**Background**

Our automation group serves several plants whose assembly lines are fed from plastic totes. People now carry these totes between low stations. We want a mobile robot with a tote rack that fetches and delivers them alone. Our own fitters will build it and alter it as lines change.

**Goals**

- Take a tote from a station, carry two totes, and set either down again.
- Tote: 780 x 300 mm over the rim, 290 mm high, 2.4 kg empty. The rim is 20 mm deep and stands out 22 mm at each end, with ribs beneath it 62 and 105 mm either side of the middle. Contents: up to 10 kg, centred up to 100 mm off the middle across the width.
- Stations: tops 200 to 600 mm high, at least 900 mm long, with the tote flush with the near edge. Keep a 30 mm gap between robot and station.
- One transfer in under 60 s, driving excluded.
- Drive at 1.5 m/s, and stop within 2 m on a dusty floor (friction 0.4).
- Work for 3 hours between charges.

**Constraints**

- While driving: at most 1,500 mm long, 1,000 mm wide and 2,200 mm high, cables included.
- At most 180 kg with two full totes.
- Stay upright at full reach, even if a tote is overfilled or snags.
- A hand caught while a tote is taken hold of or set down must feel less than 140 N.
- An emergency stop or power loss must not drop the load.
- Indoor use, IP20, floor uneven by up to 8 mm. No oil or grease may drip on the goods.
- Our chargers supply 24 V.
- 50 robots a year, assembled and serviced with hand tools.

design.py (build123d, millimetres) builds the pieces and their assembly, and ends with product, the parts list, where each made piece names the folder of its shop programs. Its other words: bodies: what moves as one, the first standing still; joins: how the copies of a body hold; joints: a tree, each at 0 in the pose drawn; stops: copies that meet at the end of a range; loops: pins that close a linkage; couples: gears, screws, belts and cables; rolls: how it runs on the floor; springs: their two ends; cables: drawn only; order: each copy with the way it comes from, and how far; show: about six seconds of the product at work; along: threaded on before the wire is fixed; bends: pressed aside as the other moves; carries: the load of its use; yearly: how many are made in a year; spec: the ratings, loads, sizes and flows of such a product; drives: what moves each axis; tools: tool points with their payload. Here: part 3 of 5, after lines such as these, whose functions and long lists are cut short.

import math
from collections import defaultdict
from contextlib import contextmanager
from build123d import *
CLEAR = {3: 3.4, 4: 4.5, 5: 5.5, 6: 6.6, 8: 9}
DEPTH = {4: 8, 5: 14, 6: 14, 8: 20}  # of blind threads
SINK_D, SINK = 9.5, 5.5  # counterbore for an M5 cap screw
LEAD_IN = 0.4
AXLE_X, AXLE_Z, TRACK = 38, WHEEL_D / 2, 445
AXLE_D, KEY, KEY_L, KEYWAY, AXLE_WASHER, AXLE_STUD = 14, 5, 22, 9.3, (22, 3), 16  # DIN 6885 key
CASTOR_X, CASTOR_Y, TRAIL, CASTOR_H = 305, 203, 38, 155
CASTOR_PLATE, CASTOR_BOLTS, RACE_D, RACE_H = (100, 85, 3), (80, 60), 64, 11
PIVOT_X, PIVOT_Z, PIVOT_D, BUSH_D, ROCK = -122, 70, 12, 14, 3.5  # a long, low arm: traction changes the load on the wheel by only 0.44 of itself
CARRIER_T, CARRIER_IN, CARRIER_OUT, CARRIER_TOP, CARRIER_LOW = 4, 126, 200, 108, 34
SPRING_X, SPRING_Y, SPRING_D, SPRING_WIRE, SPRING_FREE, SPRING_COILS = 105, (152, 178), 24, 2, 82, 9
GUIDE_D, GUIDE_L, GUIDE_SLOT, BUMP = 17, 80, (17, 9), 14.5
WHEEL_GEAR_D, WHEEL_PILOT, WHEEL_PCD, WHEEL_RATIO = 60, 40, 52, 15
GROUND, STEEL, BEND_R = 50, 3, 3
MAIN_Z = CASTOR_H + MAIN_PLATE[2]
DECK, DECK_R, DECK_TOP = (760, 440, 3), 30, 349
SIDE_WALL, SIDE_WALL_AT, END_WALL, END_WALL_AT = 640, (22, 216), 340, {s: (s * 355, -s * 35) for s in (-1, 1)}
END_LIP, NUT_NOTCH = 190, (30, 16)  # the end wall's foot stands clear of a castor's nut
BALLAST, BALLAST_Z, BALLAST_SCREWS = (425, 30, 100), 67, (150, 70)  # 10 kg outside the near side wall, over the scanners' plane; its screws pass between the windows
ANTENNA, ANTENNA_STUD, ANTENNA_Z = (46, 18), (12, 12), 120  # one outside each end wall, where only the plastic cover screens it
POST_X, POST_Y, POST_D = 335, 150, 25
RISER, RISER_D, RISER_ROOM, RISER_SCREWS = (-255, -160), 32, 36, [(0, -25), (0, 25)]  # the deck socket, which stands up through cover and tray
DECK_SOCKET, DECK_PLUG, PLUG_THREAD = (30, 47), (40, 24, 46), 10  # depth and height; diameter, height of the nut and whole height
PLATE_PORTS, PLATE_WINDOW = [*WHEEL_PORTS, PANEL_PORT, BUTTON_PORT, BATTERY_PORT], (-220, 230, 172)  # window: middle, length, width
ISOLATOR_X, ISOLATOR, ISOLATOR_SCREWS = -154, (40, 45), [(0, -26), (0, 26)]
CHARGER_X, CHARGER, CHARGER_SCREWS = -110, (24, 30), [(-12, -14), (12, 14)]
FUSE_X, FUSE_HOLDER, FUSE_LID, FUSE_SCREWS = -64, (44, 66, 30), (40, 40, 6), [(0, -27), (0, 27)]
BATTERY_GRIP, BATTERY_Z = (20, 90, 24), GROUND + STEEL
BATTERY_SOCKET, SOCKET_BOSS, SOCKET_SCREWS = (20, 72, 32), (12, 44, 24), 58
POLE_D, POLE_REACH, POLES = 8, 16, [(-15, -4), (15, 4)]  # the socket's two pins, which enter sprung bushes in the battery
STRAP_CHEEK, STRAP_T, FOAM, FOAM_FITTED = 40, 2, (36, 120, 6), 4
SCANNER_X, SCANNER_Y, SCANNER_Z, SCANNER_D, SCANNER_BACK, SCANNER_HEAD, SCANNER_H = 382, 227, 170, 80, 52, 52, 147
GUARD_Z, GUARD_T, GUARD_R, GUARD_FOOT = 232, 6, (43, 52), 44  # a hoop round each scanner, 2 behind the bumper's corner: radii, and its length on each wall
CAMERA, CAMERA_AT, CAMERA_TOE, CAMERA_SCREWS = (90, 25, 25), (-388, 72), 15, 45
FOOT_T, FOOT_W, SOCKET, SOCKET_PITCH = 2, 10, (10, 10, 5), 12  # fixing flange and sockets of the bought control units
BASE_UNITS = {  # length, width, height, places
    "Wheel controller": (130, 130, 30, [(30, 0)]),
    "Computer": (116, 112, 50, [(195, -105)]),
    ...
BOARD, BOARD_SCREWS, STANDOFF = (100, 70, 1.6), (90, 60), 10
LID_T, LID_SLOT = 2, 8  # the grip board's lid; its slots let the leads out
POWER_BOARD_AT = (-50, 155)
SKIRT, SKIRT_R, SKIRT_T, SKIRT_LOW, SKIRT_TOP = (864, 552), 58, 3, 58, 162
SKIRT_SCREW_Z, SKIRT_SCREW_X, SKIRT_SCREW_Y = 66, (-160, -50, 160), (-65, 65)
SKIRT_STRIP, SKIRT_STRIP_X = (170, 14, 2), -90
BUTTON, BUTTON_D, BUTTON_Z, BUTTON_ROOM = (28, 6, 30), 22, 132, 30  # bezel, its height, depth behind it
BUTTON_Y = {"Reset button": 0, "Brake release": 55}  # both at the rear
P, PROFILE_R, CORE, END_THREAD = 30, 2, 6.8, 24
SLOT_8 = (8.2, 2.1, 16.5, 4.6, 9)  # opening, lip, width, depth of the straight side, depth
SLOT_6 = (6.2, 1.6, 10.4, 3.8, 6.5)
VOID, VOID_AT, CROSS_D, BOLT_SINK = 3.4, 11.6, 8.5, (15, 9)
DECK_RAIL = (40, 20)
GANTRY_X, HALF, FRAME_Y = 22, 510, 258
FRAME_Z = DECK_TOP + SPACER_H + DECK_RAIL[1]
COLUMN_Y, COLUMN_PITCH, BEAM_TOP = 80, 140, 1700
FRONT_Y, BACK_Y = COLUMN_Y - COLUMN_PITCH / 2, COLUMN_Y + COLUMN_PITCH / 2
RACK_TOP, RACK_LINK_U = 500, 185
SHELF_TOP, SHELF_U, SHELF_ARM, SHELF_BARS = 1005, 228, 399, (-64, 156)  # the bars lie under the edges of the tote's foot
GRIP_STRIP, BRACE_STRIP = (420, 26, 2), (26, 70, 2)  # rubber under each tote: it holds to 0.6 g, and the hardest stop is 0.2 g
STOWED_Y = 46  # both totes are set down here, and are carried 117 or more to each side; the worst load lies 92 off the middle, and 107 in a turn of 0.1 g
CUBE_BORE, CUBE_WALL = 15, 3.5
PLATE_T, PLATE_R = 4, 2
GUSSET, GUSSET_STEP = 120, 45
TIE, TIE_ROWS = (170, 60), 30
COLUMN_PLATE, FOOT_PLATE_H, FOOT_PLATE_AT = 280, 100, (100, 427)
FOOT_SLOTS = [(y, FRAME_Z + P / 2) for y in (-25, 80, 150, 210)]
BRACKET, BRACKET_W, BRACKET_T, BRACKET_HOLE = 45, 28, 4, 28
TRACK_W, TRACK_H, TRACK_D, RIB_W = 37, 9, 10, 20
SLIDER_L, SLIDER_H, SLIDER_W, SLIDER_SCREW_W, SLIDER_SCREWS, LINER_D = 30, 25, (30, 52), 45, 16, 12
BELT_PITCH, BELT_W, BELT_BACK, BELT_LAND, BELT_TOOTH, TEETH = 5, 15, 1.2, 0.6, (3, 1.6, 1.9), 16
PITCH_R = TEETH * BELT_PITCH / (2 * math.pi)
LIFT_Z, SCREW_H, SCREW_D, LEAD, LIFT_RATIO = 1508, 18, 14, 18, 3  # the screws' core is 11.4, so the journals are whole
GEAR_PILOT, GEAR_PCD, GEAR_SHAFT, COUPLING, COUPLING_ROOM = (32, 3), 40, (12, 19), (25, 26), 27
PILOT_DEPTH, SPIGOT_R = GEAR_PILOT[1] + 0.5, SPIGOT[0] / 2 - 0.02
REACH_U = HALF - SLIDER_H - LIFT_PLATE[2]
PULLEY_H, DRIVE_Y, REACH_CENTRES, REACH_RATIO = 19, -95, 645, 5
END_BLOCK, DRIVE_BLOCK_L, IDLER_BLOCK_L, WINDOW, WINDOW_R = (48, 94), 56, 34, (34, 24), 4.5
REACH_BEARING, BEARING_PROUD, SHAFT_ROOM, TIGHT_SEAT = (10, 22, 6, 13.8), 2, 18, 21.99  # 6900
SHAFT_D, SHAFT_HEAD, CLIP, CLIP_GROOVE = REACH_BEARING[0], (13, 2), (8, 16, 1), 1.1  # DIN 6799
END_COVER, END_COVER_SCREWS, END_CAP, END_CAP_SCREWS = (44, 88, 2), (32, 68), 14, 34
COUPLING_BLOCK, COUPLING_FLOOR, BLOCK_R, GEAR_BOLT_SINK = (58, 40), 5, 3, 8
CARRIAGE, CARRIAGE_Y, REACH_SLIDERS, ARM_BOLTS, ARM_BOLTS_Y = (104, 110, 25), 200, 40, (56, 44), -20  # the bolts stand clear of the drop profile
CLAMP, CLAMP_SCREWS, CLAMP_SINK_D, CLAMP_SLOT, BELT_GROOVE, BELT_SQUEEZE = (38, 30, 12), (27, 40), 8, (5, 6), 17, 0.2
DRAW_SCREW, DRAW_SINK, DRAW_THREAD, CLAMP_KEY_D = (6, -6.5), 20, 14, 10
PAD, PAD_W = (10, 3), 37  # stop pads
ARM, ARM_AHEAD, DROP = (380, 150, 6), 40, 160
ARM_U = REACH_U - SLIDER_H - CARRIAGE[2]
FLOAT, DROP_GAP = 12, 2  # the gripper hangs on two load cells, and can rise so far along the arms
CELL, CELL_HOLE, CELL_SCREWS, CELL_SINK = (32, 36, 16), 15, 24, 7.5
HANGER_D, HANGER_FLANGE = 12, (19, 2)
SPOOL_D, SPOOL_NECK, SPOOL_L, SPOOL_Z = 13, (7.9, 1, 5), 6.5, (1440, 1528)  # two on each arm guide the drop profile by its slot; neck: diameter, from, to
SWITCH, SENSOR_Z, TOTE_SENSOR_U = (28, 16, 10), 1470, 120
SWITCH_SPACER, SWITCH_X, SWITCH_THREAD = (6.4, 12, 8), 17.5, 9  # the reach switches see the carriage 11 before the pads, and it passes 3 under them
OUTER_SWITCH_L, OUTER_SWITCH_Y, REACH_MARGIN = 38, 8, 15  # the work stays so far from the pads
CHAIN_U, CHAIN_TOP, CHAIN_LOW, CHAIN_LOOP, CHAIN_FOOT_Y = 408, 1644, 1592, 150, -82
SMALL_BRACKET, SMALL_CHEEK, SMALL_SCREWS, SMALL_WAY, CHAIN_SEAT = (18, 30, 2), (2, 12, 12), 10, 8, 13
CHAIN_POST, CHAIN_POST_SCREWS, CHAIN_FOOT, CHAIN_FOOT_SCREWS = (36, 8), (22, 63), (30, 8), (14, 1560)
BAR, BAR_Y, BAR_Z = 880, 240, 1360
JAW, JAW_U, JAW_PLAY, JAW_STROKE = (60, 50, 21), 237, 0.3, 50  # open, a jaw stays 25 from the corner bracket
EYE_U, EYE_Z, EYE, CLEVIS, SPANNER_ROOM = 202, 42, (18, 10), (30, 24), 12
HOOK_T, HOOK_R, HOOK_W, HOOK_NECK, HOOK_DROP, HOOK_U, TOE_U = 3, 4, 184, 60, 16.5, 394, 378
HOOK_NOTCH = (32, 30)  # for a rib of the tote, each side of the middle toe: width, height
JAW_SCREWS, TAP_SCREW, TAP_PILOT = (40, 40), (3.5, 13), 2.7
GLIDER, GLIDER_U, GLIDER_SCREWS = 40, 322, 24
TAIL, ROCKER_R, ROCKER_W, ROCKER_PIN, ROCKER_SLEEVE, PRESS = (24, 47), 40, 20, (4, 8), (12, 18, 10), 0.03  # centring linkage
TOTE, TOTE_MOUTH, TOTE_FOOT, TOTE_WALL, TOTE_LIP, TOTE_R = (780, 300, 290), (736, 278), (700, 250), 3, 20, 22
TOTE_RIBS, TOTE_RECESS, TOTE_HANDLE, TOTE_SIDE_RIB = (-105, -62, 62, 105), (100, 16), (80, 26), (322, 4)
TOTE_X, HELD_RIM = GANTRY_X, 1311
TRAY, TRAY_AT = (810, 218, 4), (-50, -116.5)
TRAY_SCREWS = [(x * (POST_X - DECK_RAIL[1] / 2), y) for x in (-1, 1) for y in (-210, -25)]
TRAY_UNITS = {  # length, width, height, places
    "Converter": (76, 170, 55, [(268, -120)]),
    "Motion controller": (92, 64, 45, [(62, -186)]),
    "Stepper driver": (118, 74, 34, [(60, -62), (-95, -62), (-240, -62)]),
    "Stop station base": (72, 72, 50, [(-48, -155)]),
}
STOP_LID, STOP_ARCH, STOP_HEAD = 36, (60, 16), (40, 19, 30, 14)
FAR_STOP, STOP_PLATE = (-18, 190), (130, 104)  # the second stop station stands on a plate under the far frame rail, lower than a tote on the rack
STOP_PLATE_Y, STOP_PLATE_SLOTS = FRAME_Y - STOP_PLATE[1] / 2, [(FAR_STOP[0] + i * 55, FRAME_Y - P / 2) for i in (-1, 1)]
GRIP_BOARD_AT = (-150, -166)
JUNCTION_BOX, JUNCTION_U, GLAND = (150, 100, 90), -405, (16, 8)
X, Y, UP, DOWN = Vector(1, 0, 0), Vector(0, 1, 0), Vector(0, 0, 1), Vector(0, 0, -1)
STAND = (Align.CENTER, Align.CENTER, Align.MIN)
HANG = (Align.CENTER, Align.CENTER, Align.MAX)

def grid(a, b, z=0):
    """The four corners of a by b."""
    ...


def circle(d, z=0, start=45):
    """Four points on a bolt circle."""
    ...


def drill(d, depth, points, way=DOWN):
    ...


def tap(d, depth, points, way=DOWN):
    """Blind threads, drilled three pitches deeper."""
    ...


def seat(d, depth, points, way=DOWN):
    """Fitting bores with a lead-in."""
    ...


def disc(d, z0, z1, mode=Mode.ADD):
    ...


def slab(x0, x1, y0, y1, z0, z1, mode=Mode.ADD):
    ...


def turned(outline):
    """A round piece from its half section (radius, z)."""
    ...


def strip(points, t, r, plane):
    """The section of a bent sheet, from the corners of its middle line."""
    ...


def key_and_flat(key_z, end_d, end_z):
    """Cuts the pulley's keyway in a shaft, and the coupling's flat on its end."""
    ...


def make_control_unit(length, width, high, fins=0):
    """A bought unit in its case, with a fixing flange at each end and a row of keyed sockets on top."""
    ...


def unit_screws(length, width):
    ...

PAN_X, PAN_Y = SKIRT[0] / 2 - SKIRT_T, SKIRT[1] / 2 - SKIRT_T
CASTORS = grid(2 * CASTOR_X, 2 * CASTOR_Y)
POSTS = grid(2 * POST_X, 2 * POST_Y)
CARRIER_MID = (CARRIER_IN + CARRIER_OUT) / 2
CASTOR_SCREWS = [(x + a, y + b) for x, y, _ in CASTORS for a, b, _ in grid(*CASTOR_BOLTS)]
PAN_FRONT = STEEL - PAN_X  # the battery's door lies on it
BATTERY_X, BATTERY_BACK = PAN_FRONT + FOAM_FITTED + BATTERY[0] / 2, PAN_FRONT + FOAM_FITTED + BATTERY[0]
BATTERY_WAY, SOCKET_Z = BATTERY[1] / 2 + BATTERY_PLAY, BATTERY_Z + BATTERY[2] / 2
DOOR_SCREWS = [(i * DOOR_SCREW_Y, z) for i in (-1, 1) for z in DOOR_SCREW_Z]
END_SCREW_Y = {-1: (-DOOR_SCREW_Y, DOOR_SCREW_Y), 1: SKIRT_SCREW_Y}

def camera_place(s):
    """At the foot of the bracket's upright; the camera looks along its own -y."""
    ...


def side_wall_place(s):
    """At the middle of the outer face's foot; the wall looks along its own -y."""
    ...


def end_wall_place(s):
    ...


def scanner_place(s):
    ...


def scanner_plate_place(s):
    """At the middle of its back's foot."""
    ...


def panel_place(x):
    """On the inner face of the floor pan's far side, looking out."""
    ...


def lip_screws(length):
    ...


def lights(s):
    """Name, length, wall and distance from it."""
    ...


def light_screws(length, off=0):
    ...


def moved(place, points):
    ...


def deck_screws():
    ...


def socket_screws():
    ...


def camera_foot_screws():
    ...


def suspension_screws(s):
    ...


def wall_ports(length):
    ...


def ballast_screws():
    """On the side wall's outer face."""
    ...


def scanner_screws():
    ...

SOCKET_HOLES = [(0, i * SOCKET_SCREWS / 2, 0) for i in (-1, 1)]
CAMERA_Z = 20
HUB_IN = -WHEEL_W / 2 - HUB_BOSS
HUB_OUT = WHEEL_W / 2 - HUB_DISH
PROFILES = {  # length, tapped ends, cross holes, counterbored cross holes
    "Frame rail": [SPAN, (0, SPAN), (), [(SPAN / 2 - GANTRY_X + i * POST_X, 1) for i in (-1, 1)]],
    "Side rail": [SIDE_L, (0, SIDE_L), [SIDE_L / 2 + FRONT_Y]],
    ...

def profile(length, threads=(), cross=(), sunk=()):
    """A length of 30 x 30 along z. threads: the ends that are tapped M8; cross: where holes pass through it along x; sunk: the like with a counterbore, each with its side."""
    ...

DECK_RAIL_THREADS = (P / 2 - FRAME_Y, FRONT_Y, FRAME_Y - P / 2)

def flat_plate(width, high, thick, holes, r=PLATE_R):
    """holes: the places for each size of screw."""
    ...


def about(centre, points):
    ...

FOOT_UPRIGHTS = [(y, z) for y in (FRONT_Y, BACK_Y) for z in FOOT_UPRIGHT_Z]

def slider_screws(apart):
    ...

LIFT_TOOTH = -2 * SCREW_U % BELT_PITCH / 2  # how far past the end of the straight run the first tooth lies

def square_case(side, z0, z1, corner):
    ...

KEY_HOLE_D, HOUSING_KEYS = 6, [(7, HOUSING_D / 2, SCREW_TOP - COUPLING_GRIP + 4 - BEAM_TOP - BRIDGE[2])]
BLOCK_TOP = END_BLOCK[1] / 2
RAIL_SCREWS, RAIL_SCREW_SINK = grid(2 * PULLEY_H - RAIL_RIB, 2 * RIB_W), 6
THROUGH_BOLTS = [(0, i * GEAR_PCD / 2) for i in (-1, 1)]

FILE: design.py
def end_block(length, proud):
    face = -length / 2
    with BuildPart() as block:
        Box(END_BLOCK[0], length, END_BLOCK[1])
        with BuildSketch(Plane.XZ):
            RectangleRounded(*WINDOW, WINDOW_R)
        extrude(amount=length / 2, both=True, mode=Mode.SUBTRACT)
        drill(SHAFT_ROOM, END_BLOCK[1], [(0, 0, BLOCK_TOP)])
        seat(REACH_BEARING[1], REACH_BEARING[2] - proud, [(0, 0, BLOCK_TOP)])
        seat(TIGHT_SEAT, REACH_BEARING[2], [(0, 0, -BLOCK_TOP)], UP)
        drill(CLEAR[5], length, [(x, face, z) for x, z, _ in RAIL_SCREWS], Y)
        drill(SINK_D, RAIL_SCREW_SINK, [(x, face, z) for x, z, _ in RAIL_SCREWS], Y)
        tap(4, DEPTH[4], [(x, face, z) for x, z, _ in grid(*END_COVER_SCREWS)], Y)
    return block.part


def make_drive_block():
    with BuildPart() as block:
        add(end_block(DRIVE_BLOCK_L, BEARING_PROUD))
        drill(CLEAR[5], BLOCK_TOP, THROUGH_BOLTS, UP)
        drill(SINK_D, BLOCK_TOP, THROUGH_BOLTS)  # the bolts' way in
        tap(4, DEPTH[4], [(i * END_CAP_SCREWS / 2, 0, -BLOCK_TOP) for i in (-1, 1)], UP)
    return block.part


def make_idler_block():
    with BuildPart() as block:
        add(end_block(IDLER_BLOCK_L, 0))
        tap(6, SWITCH_THREAD, [(i * SWITCH_X, OUTER_SWITCH_Y, BLOCK_TOP) for i in (-1, 1)])  # for the outer switch
    return block.part


def make_end_cover():
    return flat_plate(*END_COVER, {CLEAR[4]: grid(*END_COVER_SCREWS)})


def make_end_cap():
    with BuildPart() as cap:
        with BuildSketch():
            RectangleRounded(END_BLOCK[0], DRIVE_BLOCK_L, BLOCK_R)
        extrude(amount=-END_CAP)
        chamfer(cap.edges().group_by(Axis.Z)[0], 1)
        drill(SHAFT_ROOM, 4, [(0, 0, 0)])
        drill(CLEAR[4], END_CAP, [(i * END_CAP_SCREWS / 2, 0, 0) for i in (-1, 1)])
        drill(8.5, 4.5, [(i * END_CAP_SCREWS / 2, 0, -END_CAP) for i in (-1, 1)], UP)
    return cap.part


DRIVE_SHAFT, IDLER_SHAFT = (BLOCK_TOP + BEARING_PROUD, BLOCK_TOP + 19), (BLOCK_TOP, BLOCK_TOP + 4)  # heights of the clip and the end


def pulley_shaft(clip, top):
    r, head, groove = SHAFT_D / 2, -BLOCK_TOP - SHAFT_HEAD[1], CLIP[0] / 2
    return turned([(0, head), (SHAFT_HEAD[0] / 2, head), (SHAFT_HEAD[0] / 2, -BLOCK_TOP), (r, -BLOCK_TOP), (r, clip), (groove, clip), (groove, clip + CLIP_GROOVE), (r, clip + CLIP_GROOVE), (r, top - LEAD_IN), (r - LEAD_IN, top), (0, top)])


def make_drive_shaft():
    with BuildPart() as shaft:
        add(pulley_shaft(*DRIVE_SHAFT))
        key_and_flat(0, SHAFT_D, DRIVE_SHAFT[1])
    return shaft.part


def make_idler_shaft():
    return pulley_shaft(*IDLER_SHAFT)


REACH_COUPLING_Z = 7
COUPLING_KEY = (-9, COUPLING_BLOCK[0] / 2, REACH_COUPLING_Z + 4)
GEAR_BOLTS = [(i * GEAR_PCD / 2, 0) for i in (-1, 1)]
INNER_SWITCH = [(i * SWITCH_X, COUPLING_BLOCK[0] / 2, SWITCH_SPACER[2] + SWITCH[0] - 10) for i in (-1, 1)]


def make_coupling_block():
    side, high = COUPLING_BLOCK
    with BuildPart() as block:
        with BuildSketch():
            RectangleRounded(side, side, BLOCK_R)
        extrude(amount=high)
        seat(GEAR_PILOT[0], PILOT_DEPTH, [(0, 0, high)])
        drill(COUPLING_ROOM, high - COUPLING_FLOOR, [(0, 0, high)])
        seat(REACH_BEARING[1], COUPLING_FLOOR, [(0, 0, 0)], UP)
        drill(CLEAR[5], high, circle(GEAR_PCD, start=0), UP)
        drill(SINK_D, GEAR_BOLT_SINK, GEAR_BOLTS, UP)
        drill(KEY_HOLE_D, side / 2, [COUPLING_KEY], -Y)  # for the coupling's key
        tap(6, SWITCH_THREAD, INNER_SWITCH, -Y)  # for the inner switch
    return block.part


BELT_TOP = PULLEY_H + PITCH_R + BELT_BACK - SLIDER_H
CLAMP_TOP = PULLEY_H + PITCH_R - BELT_LAND - BELT_TOOTH[2] - SLIDER_H
CARRIAGE_SINK, ARM_TAPS = 8, [(x, y + ARM_BOLTS_Y, z) for x, y, z in grid(*ARM_BOLTS, CARRIAGE[2])]
NEAR_CLAMP, FAR_CLAMP = ([(i * CLAMP_SCREWS[0] / 2, j * CLAMP_SCREWS[1] / 2) for i in (-1, 1)] for j in (-1, 1))


def make_reach_carriage():
    """It lies on the sliders with its face z = 0, and runs along y."""
    wide, long, thick = CARRIAGE
    with BuildPart() as carriage:
        Box(wide, long, thick, align=STAND)
        slab(-BELT_GROOVE / 2, BELT_GROOVE / 2, -long, long, 0, BELT_TOP, Mode.SUBTRACT)
        slab(-CLAMP[0] / 2 - 1, CLAMP[0] / 2 + 1, -long, long, 0, CLAMP_TOP, Mode.SUBTRACT)
        drill(CLEAR[5], thick, slider_screws(REACH_SLIDERS), UP)
        drill(SINK_D, CARRIAGE_SINK, [(x, y, thick) for x, y in slider_screws(REACH_SLIDERS)])
        drill(CLEAR[4], thick, NEAR_CLAMP, UP)
        drill(CLAMP_SINK_D, SINK, [(x, y, thick) for x, y in NEAR_CLAMP])
        for width, depth in ((CLAMP_SLOT[0], thick), (CLAMP_SINK_D, SINK)):
            with BuildSketch(Plane.XY.offset(thick)), Locations(*FAR_CLAMP):
                SlotCenterToCenter(CLAMP_SLOT[1], width, rotation=90)
            extrude(amount=-depth, mode=Mode.SUBTRACT)
        tap(6, DEPTH[6], ARM_TAPS)
    return carriage.part


CLAMP_RIB = BELT_TOOTH[2] + BELT_SQUEEZE
CLAMP_GROOVES = [(k + 0.5) * BELT_PITCH - CLAMP[1] / 2 for k in range(CLAMP[1] // BELT_PITCH)]
CLAMP_THREADS = [(i * CLAMP_SCREWS[0] / 2, 0, 0) for i in (-1, 1)]
DRAW_HOLE, DRAW_TAP = ((i * DRAW_SCREW[0], i * CLAMP[1] / 2, DRAW_SCREW[1]) for i in (1, -1))


def make_belt_clamp():
    """It holds six teeth of one end of the belt. Two face each other, and two screws draw them together by up to a tooth."""
    with BuildPart() as clamp:
        Box(*CLAMP, align=HANG)
        Box(BELT_W, CLAMP[1], CLAMP_RIB, align=STAND)
        with Locations(*[(0, y) for y in CLAMP_GROOVES]):
            Box(BELT_W, BELT_TOOTH[0], CLAMP_RIB, align=STAND, mode=Mode.SUBTRACT)
        drill(4, CLAMP[2], CLAMP_THREADS)
        drill(CLEAR[4], CLAMP[1], [DRAW_HOLE], -Y)
        drill(CLAMP_SINK_D, DRAW_SINK, [DRAW_HOLE], -Y)
        tap(4, DRAW_THREAD, [DRAW_TAP], Y)
    return clamp.part


def make_stop_pad():
    with BuildPart() as pad:
        disc(PAD[0], -PAD[1], 0)
    return pad.part


ARM_CENTRE = (BAR_Y + ARM_AHEAD - ARM[0] / 2, LIFT_Z)
ARM_CARRIAGE = [(CARRIAGE_Y + y, LIFT_Z + z) for z, y, _ in ARM_TAPS]
ARM_CHAIN = [(CHAIN_FOOT_Y + i * CHAIN_FOOT_SCREWS[0] / 2, CHAIN_FOOT_SCREWS[1]) for i in (-1, 1)]
DROP_TOP = BAR_Z + P / 2 + DROP
CELL_Z, HANGER_L = DROP_TOP + FLOAT + CELL[2] / 2, FLOAT + CELL[2]
ARM_CELL, ARM_SPOOLS = [(BAR_Y + i * CELL_SCREWS / 2, CELL_Z) for i in (-1, 1)], [(BAR_Y, z) for z in SPOOL_Z]
ARM_THREADS = {4: about(ARM_CENTRE, ARM_CHAIN + ARM_SPOOLS), 5: about(ARM_CENTRE, ARM_CELL)}


def make_arm_plate():
    keys = [(CARRIAGE_Y + y, LIFT_Z + z) for z, y in FAR_CLAMP]  # the belt is tensioned with the arm in place
    return flat_plate(*ARM, {CLEAR[6]: about(ARM_CENTRE, ARM_CARRIAGE), CLAMP_KEY_D: about(ARM_CENTRE, keys), **ARM_THREADS}, 4)


def make_load_cell():
    """Its back lies on the arm plate, at x = 0. The hanger sleeve rests on it, and the drop profile stops against it from below."""
    deep, _, high = CELL
    holes = [(deep, y - BAR_Y, 0) for y, _ in ARM_CELL]
    with BuildPart() as cell:
        Box(*CELL, align=(Align.MIN, Align.CENTER, Align.CENTER))
        drill(CELL_HOLE, high, [(DROP_GAP + P / 2, 0, high / 2)])
        drill(CLEAR[5], deep, holes, -X)
        drill(SINK_D, CELL_SINK, holes, -X)
    return cell.part


def make_hanger_sleeve():
    """It stands on the drop profile's core, and slides up through the load cell."""
    bore, r, (flange, thick) = CROSS_D / 2, HANGER_D / 2, HANGER_FLANGE
    return turned([(bore, 0), (r - LEAD_IN, 0), (r, LEAD_IN), (r, HANGER_L), (flange / 2, HANGER_L), (flange / 2, HANGER_L + thick), (bore, HANGER_L + thick)])


def make_guide_spool():
    """The lips of the drop profile's slot run in its neck, with room for one side of the gripper to rise alone."""
    bore, r, (neck, low, high) = CLEAR[4] / 2, SPOOL_D / 2, SPOOL_NECK
    return turned([(bore, 0), (r, 0), (r, low), (neck / 2, low), (neck / 2, high), (r, high), (r, SPOOL_L), (bore, SPOOL_L)])


def seat_screws(x, z):
    """Of a small chain bracket."""
    return [(x, i * SMALL_SCREWS / 2, z) for i in (-1, 1)]

def make_chain_post():
    """The bracket of the chain's fixed end is screwed on it. Its back lies on the lift plate, at x = 0; z = 0 is the middle of the reach rail."""
    wide, t = CHAIN_POST
    x, z, foot, half = REACH_U - CHAIN_U, CHAIN_TOP - SMALL_WAY - LIFT_Z, CHAIN_POST_SCREWS[1], SMALL_BRACKET[0] / 2 + 3
    with BuildPart() as post:
        with BuildSketch(Plane.XZ) as outline:
            Polygon((0, foot - 7), (t, foot - 7), (t, foot + 22), (x - 20, z - CHAIN_SEAT), (x + half, z - CHAIN_SEAT), (x + half, z), (x - 28, z), (0, foot + 36), align=None)
            fillet(outline.vertices().filter_by_position(Axis.Y, foot, z), 3)
        extrude(amount=wide / 2, both=True)
        drill(TAP_PILOT, CHAIN_SEAT, seat_screws(x, z))
        drill(CLEAR[4], t, [(0, i * CHAIN_POST_SCREWS[0] / 2, foot) for i in (-1, 1)], X)
    return post.part


def make_chain_foot():
    """The bracket of the chain's moving end is screwed on it. Its back lies on the arm plate, at x = 0; z = 0 is the height of its screws."""
    wide, t = CHAIN_FOOT
    x, z, half = ARM_U - ARM[2] - CHAIN_U, CHAIN_LOW - SMALL_WAY - CHAIN_FOOT_SCREWS[1], SMALL_BRACKET[0] / 2 + 2
    with BuildPart() as foot:
        with BuildSketch(Plane.XZ) as outline:
            Polygon((0, -7), (t, -7), (t, z - CHAIN_SEAT), (x + half, z - CHAIN_SEAT), (x + half, z), (0, z), align=None)
            fillet(outline.vertices().filter_by_position(Axis.X, t, x + half), 2)
        extrude(amount=wide / 2, both=True)
        drill(TAP_PILOT, CHAIN_SEAT, seat_screws(x, z))
        drill(CLEAR[4], t, [(0, i * CHAIN_FOOT_SCREWS[0] / 2, 0) for i in (-1, 1)], X)
    return foot.part


def make_drop_profile():
    return profile(*PROFILES["Drop profile"])


# ---- Gripper: jaws and hooks lie about the bar's axis, with +x outward

def make_gripper_bar():
    return profile(*PROFILES["Gripper bar"])


def make_jaw():
    """A saddle that slides on the bar, with a clevis for the actuator."""
    long, wide, top = JAW
    pin, half, key = EYE_U - JAW_U, P / 2 + JAW_PLAY, SLOT_8[0] / 2 - JAW_PLAY
    low, high = EYE_Z - CLEVIS[1] / 2, EYE_Z + CLEVIS[1] / 2
    with BuildPart() as jaw:
        slab(-long / 2, long / 2, -wide / 2, wide / 2, -HOOK_DROP, top)
        chamfer(jaw.edges().filter_by(Axis.X).group_by(Axis.Z)[-1], 4)
        with BuildSketch(Plane.XZ):
            Polygon((pin + SPANNER_ROOM, top), (0, top), (-14, low + 4), (pin + 20, high), (pin - 9, high), (pin - 9, low), (pin + SPANNER_ROOM, low), align=None)
        extrude(amount=CLEVIS[0] / 2, both=True)
        slab(-long, long, -half, half, -HOOK_DROP, half, Mode.SUBTRACT)
        for s in (-1, 1):
            slab(-long / 2, long / 2, s * half, s * (P / 2 - 3), -key, key)
        slab(pin - 10, pin + EYE[0] / 2 + 1, -wide, wide, EYE_Z - EYE[1] / 2, EYE_Z + EYE[1] / 2, Mode.SUBTRACT)
        drill(6.2, CLEVIS[1], [(pin, 0, high)])
        drill(TAP_PILOT, TAP_SCREW[1] - 1, grid(*JAW_SCREWS, -HOOK_DROP), UP)
    return jaw.part


def make_glider():
    """It hangs the hook from the bar's bottom slot."""
    opening, lip, width, side, _ = SLOT_8
    top, half = lip - P / 2 + 0.2, width / 2 - JAW_PLAY
    with BuildPart() as glider:
        with BuildSketch(Plane.YZ):
            right = [(opening / 2 - JAW_PLAY, -HOOK_DROP), (opening / 2 - JAW_PLAY, top), (half, top), (half, side - P / 2 - 0.2), (half - 4.1, side - P / 2 + 3.9)]
            Polygon(*right, *[(-y, z) for y, z in right[::-1]], align=None)
        extrude(amount=GLIDER / 2, both=True)
        drill(TAP_PILOT, P, [(i * GLIDER_SCREWS / 2, 0, -HOOK_DROP) for i in (-1, 1)], UP)
    return glider.part


HOOK_SCREWS = [(JAW_U + x, y) for x, y, _ in grid(*JAW_SCREWS)] + [(GLIDER_U + i * GLIDER_SCREWS / 2, 0) for i in (-1, 1)]
TOE_Z = HELD_RIM - TOTE_LIP - BAR_Z
ROCKER_Y = math.sqrt(ROCKER_R**2 - (JAW_STROKE / 2) ** 2)
HOOK_ROOT, TAIL_END = JAW_U - JAW[0] / 2, -JAW_STROKE / 2 - 9


def hook_plan():
    """The flat top of the hook, as far as its first bend, with the tail that reaches the rocker."""
    bend, shoulder, waist = HOOK_U - HOOK_R, HOOK_U - 20, GLIDER_U
    with BuildSketch() as plan:
        Polygon((bend, -HOOK_W / 2), (bend, HOOK_W / 2), (shoulder, HOOK_W / 2), (waist, TAIL[1]), (TAIL_END, TAIL[1]), (TAIL_END, TAIL[0]), (HOOK_ROOT - 40, TAIL[0]), (HOOK_ROOT, -HOOK_NECK / 2), (waist, -HOOK_NECK / 2), (shoulder, -HOOK_W / 2), align=None)
        fillet(plan.vertices().filter_by_position(Axis.X, TAIL_END, shoulder), 4)
        with Locations(*HOOK_SCREWS):
            Circle(2, mode=Mode.SUBTRACT)
        with Locations((-JAW_STROKE / 2, (ROCKER_Y + ROCKER_R) / 2)):
            SlotCenterToCenter(math.ceil(ROCKER_R - ROCKER_Y) + 1, ROCKER_PIN[0] + 0.2, rotation=90, mode=Mode.SUBTRACT)
    return plan.sketch


def make_hook():
    """Three toes carry the rim over 184, so the tote hangs level with 10 kg lying up to 114 off its middle."""
    t, top = HOOK_T, -HOOK_DROP - HOOK_T / 2
    with BuildPart() as hook:
        extrude(Plane.XY.offset(-HOOK_DROP) * hook_plan(), amount=-t)
        extrude(strip([(HOOK_U - 3 * t, top), (HOOK_U + t / 2, top), (HOOK_U + t / 2, TOE_Z - t / 2), (TOE_U, TOE_Z - t / 2)], t, HOOK_R, Plane.XZ), amount=HOOK_W / 2, both=True)
        with BuildSketch(Plane.YZ.offset(TOE_U)):
            with Locations(*[(y, TOE_Z) for y in TOTE_RIBS[1:3]]):
                RectangleRounded(HOOK_NOTCH[0], 2 * HOOK_NOTCH[1], 6)
        extrude(amount=HOOK_U + t - TOE_U, mode=Mode.SUBTRACT)
    return hook.part


def make_rocker():
    with BuildPart() as rocker:
        with BuildSketch():
            SlotCenterToCenter(2 * ROCKER_R - 6, ROCKER_W)
            Circle(ROCKER_SLEEVE[0] / 2 + 0.1, mode=Mode.SUBTRACT)
            with Locations((-ROCKER_R, 0), (ROCKER_R, 0)):
                Circle((ROCKER_PIN[0] - PRESS) / 2, mode=Mode.SUBTRACT)
        extrude(amount=HOOK_T)
    return rocker.part


ROCKER_Z = -HOOK_DROP - 2 * HOOK_T - JAW_PLAY
SLEEVE_STEP = ROCKER_Z - 0.2 + P / 2


def make_rocker_sleeve():
    d, flange, high = ROCKER_SLEEVE
    step = SLEEVE_STEP
    return turned([(CLEAR[6] / 2, 0), (CLEAR[6] / 2, -high), (flange / 2, -high), (flange / 2, step), (d / 2, step), (d / 2, -LEAD_IN), (d / 2 - LEAD_IN, 0)])


# The in-line actuator lies along z, with its eyes at -EYE_U and +EYE_U and their pins along x

def actuator_eye(z):
    with Locations(Plane((0, 0, z), z_dir=X)):
        Cylinder(EYE[0] / 2, EYE[1])
        Cylinder(3.05, EYE[1], mode=Mode.SUBTRACT)


def make_actuator_motor():
    with BuildPart() as motor:
        add(square_case(34, -172, -32, 5))
        disc(EYE[1] - 1, 7 - EYE_U, -172)
        disc(12, -32, 20)
        actuator_eye(-EYE_U)
    return motor.part


def make_actuator_band():
    with BuildPart() as band:
        disc(36, -32, 10)
        disc(12, -32, 10, Mode.SUBTRACT)
    return band.part


def make_actuator_tube():
    return turned([(0, 20), (6, 20), (6, 10), (19, 10), (19, 56), (16, 58), (16, 142), (12, 144), (12, 170), (6.05, 170), (6.05, 40), (0, 40)])


def make_actuator_rod():
    with BuildPart() as rod:
        disc(12, 40, EYE_U - 14)
        disc(EYE[1] - 1, EYE_U - 14, EYE_U - 7)
        actuator_eye(EYE_U)
    return rod.part


def tote_body(wall):
    """The tub's outside, or with wall the room in it; a channel runs down each end."""
    with BuildPart() as body:
        for z, (length, width) in ((wall, TOTE_FOOT), (TOTE[2], TOTE_MOUTH)):
            with BuildSketch(Plane.XY.offset(z)) as plan:
                Rectangle(length - 2 * wall, width - 2 * wall)
                fillet(plan.vertices(), TOTE_R - wall)
                with Locations((-length / 2, 0), (length / 2, 0)):
                    RectangleRounded(2 * (TOTE_RECESS[1] + wall), TOTE_RECESS[0] + 2 * wall, 6 + wall, mode=Mode.SUBTRACT)
        loft(ruled=True)
    return body.part


def make_tote():
    length, width, high = TOTE
    with BuildPart() as tote:
        with BuildSketch(Plane.XY.offset(high)):
            RectangleRounded(length, width, TOTE_R)
        extrude(amount=-TOTE_LIP)
        fillet(tote.edges().group_by(Axis.Z)[-1], 4)
        with BuildSketch(Plane.XY.offset(high - TOTE_LIP)):
            RectangleRounded(length - 2 * TOTE_WALL, width - 2 * TOTE_WALL, TOTE_R - TOTE_WALL)
        extrude(amount=TOTE_LIP - TOTE_WALL, mode=Mode.SUBTRACT)
        add(tote_body(0))
        for s in (-1, 1):
            for y in TOTE_RIBS:
                with BuildSketch(Plane.XZ.offset(y)):
                    Polygon(*[(s * x, z) for x, z in ((length / 2 - 1, high - 2), (length / 2 - 1, high - 35), (TOTE_MOUTH[0] / 2 - 6, high - 78), (TOTE_MOUTH[0] / 2 - 2, high - 2))], align=None)
                extrude(amount=TOTE_WALL / 2, both=True)
            for x in (-TOTE_SIDE_RIB[0], TOTE_SIDE_RIB[0]):
                with BuildSketch(Plane.YZ.offset(x)):
                    foot, mouth, proud = TOTE_FOOT[1] / 2, TOTE_MOUTH[1] / 2, TOTE_SIDE_RIB[1]
                    Polygon(*[(s * y, z) for y, z in ((foot - 1, 0), (foot + proud, 0), (mouth + proud, high - 2), (mouth - 1, high - 2))], align=None)
                extrude(amount=TOTE_WALL, both=True)
        add(tote_body(TOTE_WALL), mode=Mode.SUBTRACT)
        with BuildSketch(Plane.YZ):
            with Locations((0, high - 65)):
                RectangleRounded(*TOTE_HANDLE, 8)
        extrude(amount=length / 2, both=True, mode=Mode.SUBTRACT)
    return tote.part


# ---- Controls on the frame

def tray_threads():
    units = [(x + a, y + b) for l, w, _, spots in TRAY_UNITS.values() for x, y in spots for a, b, _ in unit_screws(l, w)]
    return {3: about(TRAY_AT, [(GRIP_BOARD_AT[0] + a, GRIP_BOARD_AT[1] + b) for a, b, _ in grid(*BOARD_SCREWS)]), 4: about(TRAY_AT, units)}


def make_control_tray():
    holes = {CLEAR[5]: about(TRAY_AT, TRAY_SCREWS), RISER_ROOM: about(TRAY_AT, [RISER]), 16: about(TRAY_AT, [(i * POST_X, -POST_Y) for i in (-1, 1)])}
    return flat_plate(*TRAY, {**holes, **tray_threads()}, 6)


def make_stop_plate():
    """Seen from below, with y inward."""
    threads = [(x, STOP_PLATE_Y - FAR_STOP[1] - y) for x, y, _ in unit_screws(*TRAY_UNITS["Stop station base"][:2])]
    return flat_plate(*STOP_PLATE, PLATE_T, {CLEAR[6]: [(x - FAR_STOP[0], STOP_PLATE_Y - y) for x, y in STOP_PLATE_SLOTS], 4: threads})


def stop_arch():
    """The black base rises into the lid in an arch."""
    side, _, base, _ = TRAY_UNITS["Stop station base"]
    with BuildPart() as arch:
        with BuildSketch(Plane.XZ):
            with BuildLine():
                bow = SagittaArc((-STOP_ARCH[0] / 2, base), (STOP_ARCH[0] / 2, base), STOP_ARCH[1])
                Line(bow @ 1, bow @ 0)
            make_face()
        extrude(amount=side / 2, both=True)
    return arch.part


def make_stop_base():
    with BuildPart() as case:
        add(make_control_unit(*TRAY_UNITS["Stop station base"][:3]))
        add(stop_arch())
    return case.part


def make_stop_lid():
    side, _, base, _ = TRAY_UNITS["Stop station base"]
    with BuildPart() as lid:
        with BuildSketch(Plane.XY.offset(base)):
            RectangleRounded(side, side, 6)
        extrude(amount=STOP_LID)
        fillet(lid.edges().group_by(Axis.Z)[-1], 4)
        add(stop_arch(), mode=Mode.SUBTRACT)
    return lid.part


def make_stop_head():
    d, high, collar, rise = STOP_HEAD
    z = TRAY_UNITS["Stop station base"][2] + STOP_LID
    return turned([(0, z), (collar / 2, z), (collar / 2, z + rise), (d / 2, z + rise), (d / 2, z + rise + high - 7), (d / 2 - 7, z + rise + high - 1), (0, z + rise + high)])


JUNCTION_GLANDS = [((50, JUNCTION_BOX[1], 45), Y), ((20, JUNCTION_BOX[1], 45), Y), *[((x, 50, JUNCTION_BOX[2]), UP) for x in (40, 0, -40)], ((-JUNCTION_BOX[0] / 2, 45, 55), -X)]


def make_junction_box():
    """It stands on the front rail, behind a tie plate."""
    long, deep, high = JUNCTION_BOX
    with BuildPart() as box:
        with BuildSketch():
            with Locations((0, deep / 2)):
                RectangleRounded(long, deep, 6)
        extrude(amount=high)
        fillet(box.edges().group_by(Axis.Z)[-1], 4)
        drill(6, 10, [(TIE[0] / 2 - HALF - JUNCTION_U + i * RIB_W, 0, TIE_ROWS / 2) for i in (-1, 1)], Y)
        with Locations(*[Plane(Vector(point), z_dir=way) for point, way in JUNCTION_GLANDS]):
            Cylinder(GLAND[0] / 2, GLAND[1], align=STAND)
        drill(7, 3, [(x, y + deep / 2, z) for x, y, z in grid(long - 22, deep - 22, high)])
    return box.part


# ---- Where the copies stand, what they move with, and the order in which they go together

places, bodies, shelves, joins = defaultdict(list), defaultdict(list, base=[]), [[]], []


def spot(point, z=UP, x=None):
    return Plane(Vector(point), x_dir=x, z_dir=z).location


def rounded(v):
    return [round(a, 3) + 0.0 for a in v]


def copy(name, place, body):
    places[name].append(place)
    bodies[body].append(f"{name}-{len(places[name])}")
    return bodies[body][-1]


def step(copies, way, travel, then=None, **more):
    if then:
        way, more["path"] = None, [rounded(way * travel), rounded(then)]
    shelves[-1].append({"put": copies, **({"from": rounded(way), "travel": travel} if way else {}), **more})
    return copies


def put(name, place, way=UP, travel=60, body="base", **more):
    return step([copy(name, place, body)], way, travel, **more)[0]


def put_unit(parts, place, way=UP, travel=60):
    """The parts of one bought unit, each with its body."""
    return step([copy(name, place, body) for name, body in parts.items()], way, travel)


def screws(name, points, way, body="base", then=None):
    """Screws or nuts whose heads look along way; then: the move that brings them out of a corner."""
    return step([copy(name, spot(p, way), body) for p in points], way, float(name.partition("x")[2] or 10) + (40 if then else 5), then)


@contextmanager
def group(name, way=UP, travel=200, **more):
    """What is put together aside, and then fitted as one."""
    shelves.append([])
    yield
    steps = shelves.pop()
    shelves[-1].append({"group": name, "steps": steps})
    step(["@" + name], way, travel, **more)


def slot_nut(point, normal, groove, body="base", d=6, then=None):
    """A hammer nut under a point of a profile's face: it drops in, and turns a quarter."""
    origin = Vector(point) - normal * (SLOT_8 if d == 6 else SLOT_6)[1]
    put(f"Hammer nut M{d}", spot(origin, normal, groove), normal, 12, body, then=then, turn={"at": rounded(origin), "axis": rounded(normal), "angle": 90})


def bolted(name, place, normal, slots, body="base", thick=PLATE_T, screw="Button screw M6x10", then=None):
    """A plate on hammer nuts. slots: points on the profiles, each with the way that its slot runs."""
    for point, groove in slots:
        slot_nut(point, normal, groove, body, then=then)
    plate = put(name, place, normal, 20, body, then=then)
    screws(screw, [point + normal * thick for point, _ in slots], normal, body, then)
    return plate


def profile_bolt(point, normal, body="base"):
    """Its head bears on the core of the profile, under this point of its face."""
    put("Button screw M8x40", spot(point - normal * BOLT_SINK[1], normal), normal, 52, body)


def gusset(corner, a, b, normal, then=None):
    """Its legs run along a and b; the profile under the corner runs along a."""
    middle = corner + (a + b) * (P / 2)
    slots = [(middle + a * k * GUSSET_STEP, a) for k in range(3)] + [(middle + b * k * GUSSET_STEP, b) for k in (1, 2)]
    bolted("Gusset", spot(corner, normal, a if a.cross(b).dot(normal) > 0 else b), normal, slots, then=then)


def corner_bracket(corner, a, b, body="base"):
    for leg, normal in ((a, b), (b, a)):
        slot_nut(corner + leg * BRACKET_HOLE, normal, leg, body)
    put("Corner bracket", spot(corner, a.cross(b), a), (a + b).normalized(), 20, body)
    for leg, normal in ((a, b), (b, a)):
        screws("Button screw M6x10", [corner + leg * BRACKET_HOLE + normal * BRACKET_T], normal, body)


def control_unit(name, size, place, more=()):
    put_unit({part: "base" for part in (name, *more)}, place)
    screws("Cap screw M4x6", [p + UP * FOOT_T for p in moved(place, unit_screws(*size[:2]))], UP)


def circuit_board(name, place, lid=None):
    posts, high = moved(place, grid(*BOARD_SCREWS)), STANDOFF + BOARD[2]
    screws("Standoff", posts, UP)
    put(name, Pos(0, 0, STANDOFF) * place)
    if lid:
        screws("Standoff", [p + UP * high for p in posts], UP)
        put(lid, Pos(0, 0, high + STANDOFF) * place)
        high += STANDOFF + LID_T
    screws("Cap screw M3x6", [p + UP * high for p in posts], UP)


def at(s, u, y, z):
    """A point on the left (s = -1) or right (s = 1) of the gantry."""
    return Vector(GANTRY_X + s * u, y, z)


SIDES = {-1: "left", 1: "right"}


def weld_nuts(d, sheet, points, way):
    joins.extend([nut, sheet, "weld"] for nut in step([copy(f"Weld nut M{d}", spot(p, way), "base") for p in points], way, 10))


def panel_part(name, d, point, way, knob=()):
    """A button or an antenna on a wall of the chassis, with its nut behind. knob: the part of it that turns, and its body."""
    put_unit({name: "base", **dict(knob)}, spot(point, way), way, 40)
    put(f"Panel nut M{d}", spot(Vector(point) - way * STEEL, -way), -way, 2 * d)


def fit_service_panel():
    units = (["Main fuse"], FUSE_X, FUSE_SCREWS, "Button screw M4x8"), (["Charging socket"], CHARGER_X, CHARGER_SCREWS, "Cap screw M3x8"), (["Isolator", "Isolator knob"], ISOLATOR_X, ISOLATOR_SCREWS, "Button screw M4x8")
    for parts, x, points, screw in units:
        place = panel_place(x)
        step([copy(name, place, "isolator" if name == "Isolator knob" else "base") for name in parts], -Y, 25, -100 * X)
        screws(screw, moved(place, [(*p, STEEL) for p in points]), Y)


def fit_chassis():
    main, back = put("Main plate", Pos(0, 0, CASTOR_H)), Pos(BATTERY_BACK, 0, SOCKET_Z)
    weld_nuts(8, main, [(*p, MAIN_Z) for p in CASTOR_SCREWS], UP)
    with group("pan", DOWN, 60):
        pan, strap = welded = [put("Floor pan", Pos(0, 0, GROUND)), put("Battery strap", back)]
        joins.append([strap, pan, "weld"])
        weld_nuts(4, pan, [(PAN_FRONT + STEEL, *p) for p in DOOR_SCREWS], X)
        for s, end in ((-1, PAN_FRONT), (1, PAN_X)):
            weld_nuts(5, pan, [(x, s * (PAN_Y - STEEL), SKIRT_SCREW_Z) for x in SKIRT_SCREW_X], -s * Y)
            weld_nuts(5, pan, [(end - s * STEEL, y, SKIRT_SCREW_Z) for y in END_SCREW_Y[s]], -s * X)
    for s in SIDES:
        for name, place, lip in (("Side wall", side_wall_place(s), SIDE_WALL), ("End wall", end_wall_place(s), END_LIP)):
            welded.append(put(name, place))
            weld_nuts(4, welded[-1], [p + DOWN * STEEL for p in moved(place, lip_screws(lip))], DOWN)
        guard = put("Scanner guard", Rot(0, 0, 90 - 90 * s) * Pos(SCANNER_X, SCANNER_Y, GUARD_Z), s * Y, 200)
        joins.extend([guard, wall, "weld"] for wall in welded[-2:])
        welded.append(put("Scanner plate", scanner_plate_place(s), UP, 200))
    joins.extend([piece, main, "weld"] for piece in welded)
    step([copy("Plate grommet", Pos(x, y, MAIN_Z), "base") for x, y in PLATE_PORTS], UP, 20)
    poles = [copy("Battery contact", spot(p, -X), "base") for p in moved(back, [(SOCKET_BOSS[0], *p) for p in POLES])]
    step([copy("Battery socket", back, "base"), *poles], -X, 400)
    screws("Button screw M4x8", [p + X * STRAP_T for p in moved(back, SOCKET_HOLES)], X, then=100 * DOWN)
    fit_service_panel()
    for name, y in BUTTON_Y.items():
        panel_part(name, BUTTON_D, (PAN_X, y, BUTTON_Z), X, [("Release knob", "brake release")] * (name == "Brake release"))
    for k, (x, y, _) in enumerate(CASTORS, 1):
        place = Pos(x, y, CASTOR_H)
        step([copy("Castor plate", place, "base"), copy("Castor fork", place, f"castor {k}"), copy("Castor wheel", spot((x + TRAIL, y, AXLE_Z), Y), f"castor wheel {k}")], DOWN, 150)
        screws("Button screw M8x16", moved(place, grid(*CASTOR_BOLTS, -CASTOR_PLATE[2])), DOWN)


def fit_battery():
    """The door's pad presses it on to its socket."""
    put("Battery", Pos(BATTERY_X, 0, BATTERY_Z), -X, 400)
    with group("door", -X, 30):
        door = put("Battery door", spot((PAN_FRONT, 0, 0), -X, -Y))
        joins.append([put("Battery pad", spot((PAN_FRONT, 0, BATTERY_Z + FOAM[0]), X, UP), X, 20), door, "glue"])
    screws("Flush screw M4x10", [(-PAN_X, *p) for p in DOOR_SCREWS], -X)


def fit_wheel(s):
    side, out = SIDES[s], s * Y
    rocker, wheel = f"{side} rocker", f"{side} wheel"
    flange, hub = spot((AXLE_X, s * (CARRIER_OUT - CARRIER_T), AXLE_Z), out, X), spot((AXLE_X, s * TRACK / 2, AXLE_Z), out, X)
    with group(f"{side} drive", DOWN, 160):
        arm = put(f"{side.title()} carrier", Pos(), body=rocker)
        for y, way in ((CARRIER_IN + CARRIER_T, -out), (CARRIER_OUT - CARRIER_T, out)):
            joins.append([put("Pivot bush", spot((PIVOT_X, s * y, PIVOT_Z), way), -way, 10, rocker), arm, "press"])
        put("Pivot block", Pos(PIVOT_X, s * CARRIER_MID, CASTOR_H) * Rot(0, 0, 90 - 90 * s), UP, 60)
        put("Pivot pin", spot((PIVOT_X, s * (CARRIER_OUT + 0.2), PIVOT_Z), out), out, 90)
        screws("Set screw M5x8", [(PIVOT_X, s * CARRIER_MID, PIVOT_Z - PIVOT_D / 2 - 8)], DOWN)
        for y in SPRING_Y:
            put("Wheel spring", Pos(SPRING_X, s * y, CARRIER_TOP), UP, 20)
            put("Spring guide", Pos(SPRING_X, s * y, CASTOR_H), UP, 90)
            screws("Lock nut M8", [(SPRING_X, s * y, CARRIER_TOP - CARRIER_T - BUMP)], DOWN)
        put_unit({"Wheel gearbox": rocker, "Wheel stator": rocker, "Wheel brake": rocker, "Wheel encoder": rocker, "Wheel rotor": f"{side} wheel rotor", "Wheel axle": wheel}, flange, -out, 120)
        screws("Button screw M5x12", moved(flange, circle(WHEEL_PCD, CARRIER_T)), out, rocker)
        put("Axle key", hub * Pos(0, 0, (HUB_IN + HUB_OUT) / 2), X, 10, wheel)
        with group(wheel, out, 50):
            core = put("Wheel hub", hub, body=wheel)
            joins.append([put("Wheel tread", hub, None, body=wheel, in_place="poured"), core, "overmould"])
        put("Axle washer", hub * Pos(0, 0, HUB_OUT), out, 20, wheel)
        screws("Lock nut M8", moved(hub, [(0, 0, HUB_OUT + AXLE_WASHER[1])]), out, wheel)
    screws("Cap screw M6x16", [(x, y, MAIN_Z) for x, y, _ in suspension_screws(s)], UP)


def fit_base():
    fit_chassis()
    for s in SIDES:
        fit_wheel(s)
    wall = side_wall_place(-1)
    put("Ballast", wall * Pos(0, 0, BALLAST_Z), -Y)
    screws("Button screw M8x16", [p + Y * STEEL for p in moved(wall, ballast_screws())], Y, then=200 * UP)
    for s in SIDES:
        place = scanner_place(s)
        put_unit({"Scanner head": "base", "Scanner body": "base"}, place, UP, 200)
        screws("Button screw M5x10", moved(place, [(x, SCANNER_BACK + STEEL, z + MAIN_Z - SCANNER_Z) for x, z in scanner_screws()]), Vector(-s, -s, 0).normalized())
        for wall, length, way in ((side_wall_place(s), SIDE_WALL, s * Y), (end_wall_place(s), END_WALL, s * X)):
            step([copy("Wall grommet", spot(p, way), "base") for p in moved(wall, wall_ports(length))], way, 15)
        for (name, length, wall, off), way in zip(lights(s), (s * Y, s * X)):
            put(name, wall * Pos(0, -off, 0), way, 100)
            screws("Cap screw M4x6", [p + UP * FOOT_T for p in moved(wall, light_screws(length, off))], UP)
    for s in SIDES:
        place = camera_place(s)
        back = moved(place, [(0, 1, 0)])[0] - place.position
        with group(f"{SIDES[s]} camera", -X, 80):
            put("Camera bracket", place)
            put("Camera", place * Pos(0, 0, CAMERA_Z), -back)
            screws("Cap screw M3x6", moved(place, [(i * CAMERA_SCREWS / 2, STRAP_T, CAMERA_Z) for i in (-1, 1)]), back)
        screws("Cap screw M4x6", [p + UP * STRAP_T for p in moved(place, camera_foot_screws())], UP)
    for name, (*size, spots) in BASE_UNITS.items():
        for x, y in spots:
            control_unit(name, size, Pos(x, y, MAIN_Z))
    circuit_board("Power board", Pos(*POWER_BOARD_AT, MAIN_Z))
    for s in SIDES:
        panel_part("Antenna", ANTENNA_STUD[0], (*END_WALL_AT[s], MAIN_Z + ANTENNA_Z), s * X)
    for x, y, _ in POSTS:
        put("Deck post", Pos(x, y, MAIN_Z), UP, 200)
    screws("Button screw M8x20", [(x, y, CASTOR_H) for x, y, _ in POSTS], DOWN)
    with group("deck"):
        deck = put("Deck plate", Pos(0, 0, DECK_TOP - DECK[2]))
        put("Deck socket", Pos(*RISER, DECK_TOP - DECK[2]), DOWN)
        screws("Flush screw M4x10", [p + UP * DECK[2] for p in socket_screws()], UP)
    screws("Flush screw M4x10", [p + UP * DECK[2] for p in deck_screws()], UP)
    for s in SIDES:
        put("Side skirt" if s < 0 else "Service skirt", spot((0, s * (PAN_Y + SKIRT_T / 2) + SKIRT_T / 2, 0), -Y, X), s * Y)
        screws("Button screw M5x10", [(x, s * SKIRT[1] / 2, SKIRT_SCREW_Z) for x in SKIRT_SCREW_X[1 - s :]], s * Y)
    put("Skirt strip", spot((SKIRT_STRIP_X, -SKIRT[1] / 2, SKIRT_SCREW_Z), -Y, X), -Y)
    screws("Button screw M5x12", [(x, -SKIRT[1] / 2 - SKIRT_STRIP[2], SKIRT_SCREW_Z) for x in SKIRT_SCREW_X[:2]], -Y)
    fit_battery()
    for s, name, screw in ((-1, "Front skirt", "Button screw M5x16"), (1, "End skirt", "Button screw M5x10")):
        put(name, Rot(0, 0, 90 - 90 * s), s * X, 120)
        screws(screw, [(s * SKIRT[0] / 2, y, SKIRT_SCREW_Z) for y in END_SCREW_Y[s]], s * X)
    with group("cover"):
        cover = put("Top cover", Pos())
        joins.append([put("Bumper", Pos(), UP, 140), cover, "glue"])
    joins.append([cover, deck, "rests"])  # the spacers locate it and keep it captive
    step([copy("Deck spacer", Pos(x, y, DECK_TOP), "base") for x, y, _ in POSTS], UP, 20)
    for s in SIDES:
        put("Deck rail", spot((s * POST_X, 0, FRAME_Z - DECK_RAIL[1] / 2), Y, -X))
    screws("Button screw M8x45", [(x, y, FRAME_Z) for x, y, _ in POSTS], UP)  # with these four and the deck plug out, the gantry lifts off whole and frees the cover


def fit_frame():
    low, rack, beam, u, front = FRAME_Z + P / 2, RACK_TOP - P / 2, BEAM_TOP - P / 2, HALF - P / 2, P / 2 - FRAME_Y
    with group("bottom frame"):
        for y in DECK_RAIL_THREADS:
            put("Frame rail", spot(at(-1, HALF - P, y, low), X, UP))
        for s in SIDES:
            put("Side rail", spot(at(s, u, P - FRAME_Y, low), Y, X), s * X)
            for j in (-1, 1):
                centre = at(s, u, j * (FRAME_Y - P / 2), low)
                put("Corner cube", spot(centre, UP * s * j, -s * X))
                for way in (s * X, j * Y):
                    step([copy("Button screw M8x20", spot(centre - way * (P / 2 - CUBE_WALL), way), "base")], way, 55)
        bolted("Stop plate", spot((FAR_STOP[0], STOP_PLATE_Y, FRAME_Z), DOWN, X), DOWN, [(Vector(*p, FRAME_Z), X) for p in STOP_PLATE_SLOTS])
    for s in SIDES:
        for y in DECK_RAIL_THREADS:
            profile_bolt(Vector(s * POST_X, y, FRAME_Z + P), UP)
    fit_controls()
    for s in SIDES:
        out = s * X
        for y in (FRONT_Y, BACK_Y):
            put("Upright", spot(at(s, u, y, FRAME_Z + P), UP, out))
        slots = [(at(s, HALF, *p), Y) for p in FOOT_SLOTS] + [(at(s, HALF, *p), UP) for p in FOOT_UPRIGHTS]
        bolted("Foot plate", spot(at(s, HALF + PLATE_T * (s < 0), *FOOT_PLATE_AT), X, Y), out, slots)
        screws("Button screw M8x55", [at(s, HALF + PLATE_T, FRONT_Y, low)], out)
        corner_bracket(at(s, HALF - P, FRONT_Y, FRAME_Z + P), -out, UP)
    with group("rack", UP, 1300):
        for y, way in ((FRONT_Y, Y), (BACK_Y, -Y)):
            put("Rack rail", spot(at(-1, HALF - P, y, rack), X, way))
        for s in SIDES:
            put("Brace", spot(at(s, SHELF_U, FRONT_Y - P / 2, rack), -Y, X), -Y)
            profile_bolt(at(s, SHELF_U, FRONT_Y + P / 2, rack), Y)
            put("Rack link", spot(at(s, RACK_LINK_U, FRONT_Y + P / 2, rack), Y, X))
            for j in (-1, 1):
                profile_bolt(at(s, RACK_LINK_U, COLUMN_Y + j * (COLUMN_PITCH + P) / 2, rack), j * Y)
    for s in SIDES:
        for y in (FRONT_Y, BACK_Y):
            profile_bolt(at(s, HALF, y, rack), s * X)
    with group("shelf", -Y, 400):
        for s in SIDES:
            put("Shelf arm", spot(at(s, SHELF_U, P - FRAME_Y, SHELF_TOP - P / 2), Y, s * X))
            put("Shelf post", spot(at(s, SHELF_U, front, FRAME_Z + P), UP, X), -Y)
            gusset(at(s, SHELF_U + P / 2, -FRAME_Y, SHELF_TOP), DOWN, Y, s * X)
        for y in SHELF_BARS:
            put("Shelf bar", spot(at(-1, SHELF_U - P / 2, y, SHELF_TOP - P / 2), X, UP))
            for s in SIDES:
                profile_bolt(at(s, SHELF_U + P / 2, y, SHELF_TOP - P / 2), s * X)
    for s in SIDES:
        gusset(at(s, SHELF_U + P / 2, -FRAME_Y, RACK_TOP - P), UP, Y, s * X, -300 * Y)
        gusset(at(s, SHELF_U - P / 2, -FRAME_Y, FRAME_Z), s * X, UP, -Y)
    for name, lines, z in (("Rack rail", (FRONT_Y, BACK_Y), RACK_TOP), ("Shelf bar", SHELF_BARS, SHELF_TOP)):
        for k, y in enumerate(lines, 1):
            joins.append([put("Grip strip", Pos(TOTE_X, y, z), UP, 20), f"{name}-{k}", "glue"])
    for k, s in enumerate(SIDES, 1):
        joins.append([put("Brace strip", Pos(at(s, SHELF_U, STOWED_Y + (BRACE_STRIP[1] - TOTE_FOOT[1]) / 2, RACK_TOP)), UP, 20), f"Brace-{k}", "glue"])


def fit_controls():
    top = FRAME_Z + TRAY[2]
    for x, y in TRAY_SCREWS:
        slot_nut((x, y, FRAME_Z), UP, Y, d=5)
    put("Control tray", Pos(*TRAY_AT, FRAME_Z))
    put("Deck plug", Pos(*RISER, DECK_TOP - DECK[2] + DECK_SOCKET[1]), UP, 30)
    screws("Button screw M5x10", [(x, y, top) for x, y in TRAY_SCREWS], UP)
    for name, (*size, spots) in TRAY_UNITS.items():
        for x, y in spots:
            control_unit(name, size, Pos(x, y, top), ("Stop station lid", "Stop station head") * (name == "Stop station base"))
    control_unit("Stop station base", TRAY_UNITS["Stop station base"][:3], Pos(*FAR_STOP, FRAME_Z), ("Stop station lid", "Stop station head"))
    circuit_board("Grip board", Pos(*GRIP_BOARD_AT, top), "Board lid")
    middle = at(-1, HALF - TIE[0] / 2, -FRAME_Y, FRAME_Z + P)
    bolted("Tie plate", spot(middle, -Y, X), -Y, [(middle + X * a + DOWN * (P / 2), X) for a in (-RIB_W, RIB_W, COLUMN_PITCH / 2)])
    put("Junction box", Pos(at(1, JUNCTION_U, -FRAME_Y, FRAME_Z + P)), UP, 100)
    screws("Button screw M6x12", [middle + Vector(a, -PLATE_T, TIE_ROWS / 2) for a in (-RIB_W, RIB_W)], -Y)


def column(s, z=0):
    """The frame of a lift rail: x across it, y inward from its back."""
    return spot(at(s, HALF, COLUMN_Y, z), UP, s * Y)


def sliders(rail, apart, way, travel, body):
    for j in (1, -1):
        for turn in (0, 180):
            put_unit({"Slider": body, "Slider liner": body}, rail * Pos(0, 0, j * apart) * Rot(0, turn, 0), way, travel)


def bearing(size, place, way, fixed, turning):
    return put_unit({f"Bearing {size} outer ring": fixed, f"Bearing {size} inner ring": turning}, place, way, 80 if size == 6000 else 20)

def in_mesh(s):
    """How a lead screw stands turned, with its key and its flat."""
    return Pos(0, SCREW_H) * Rot(0, 0, s * math.degrees(LIFT_TOOTH / PITCH_R))


def stepper(kind, place, fixed, rotor, output):
    parts = {f"{kind} {part}": fixed for part in ("gear flange", "gear ring", "adapter", "stator", "motor cap")}
    return put_unit({**parts, f"{kind} rotor": rotor, f"{kind} gear output": output}, place)[-1]
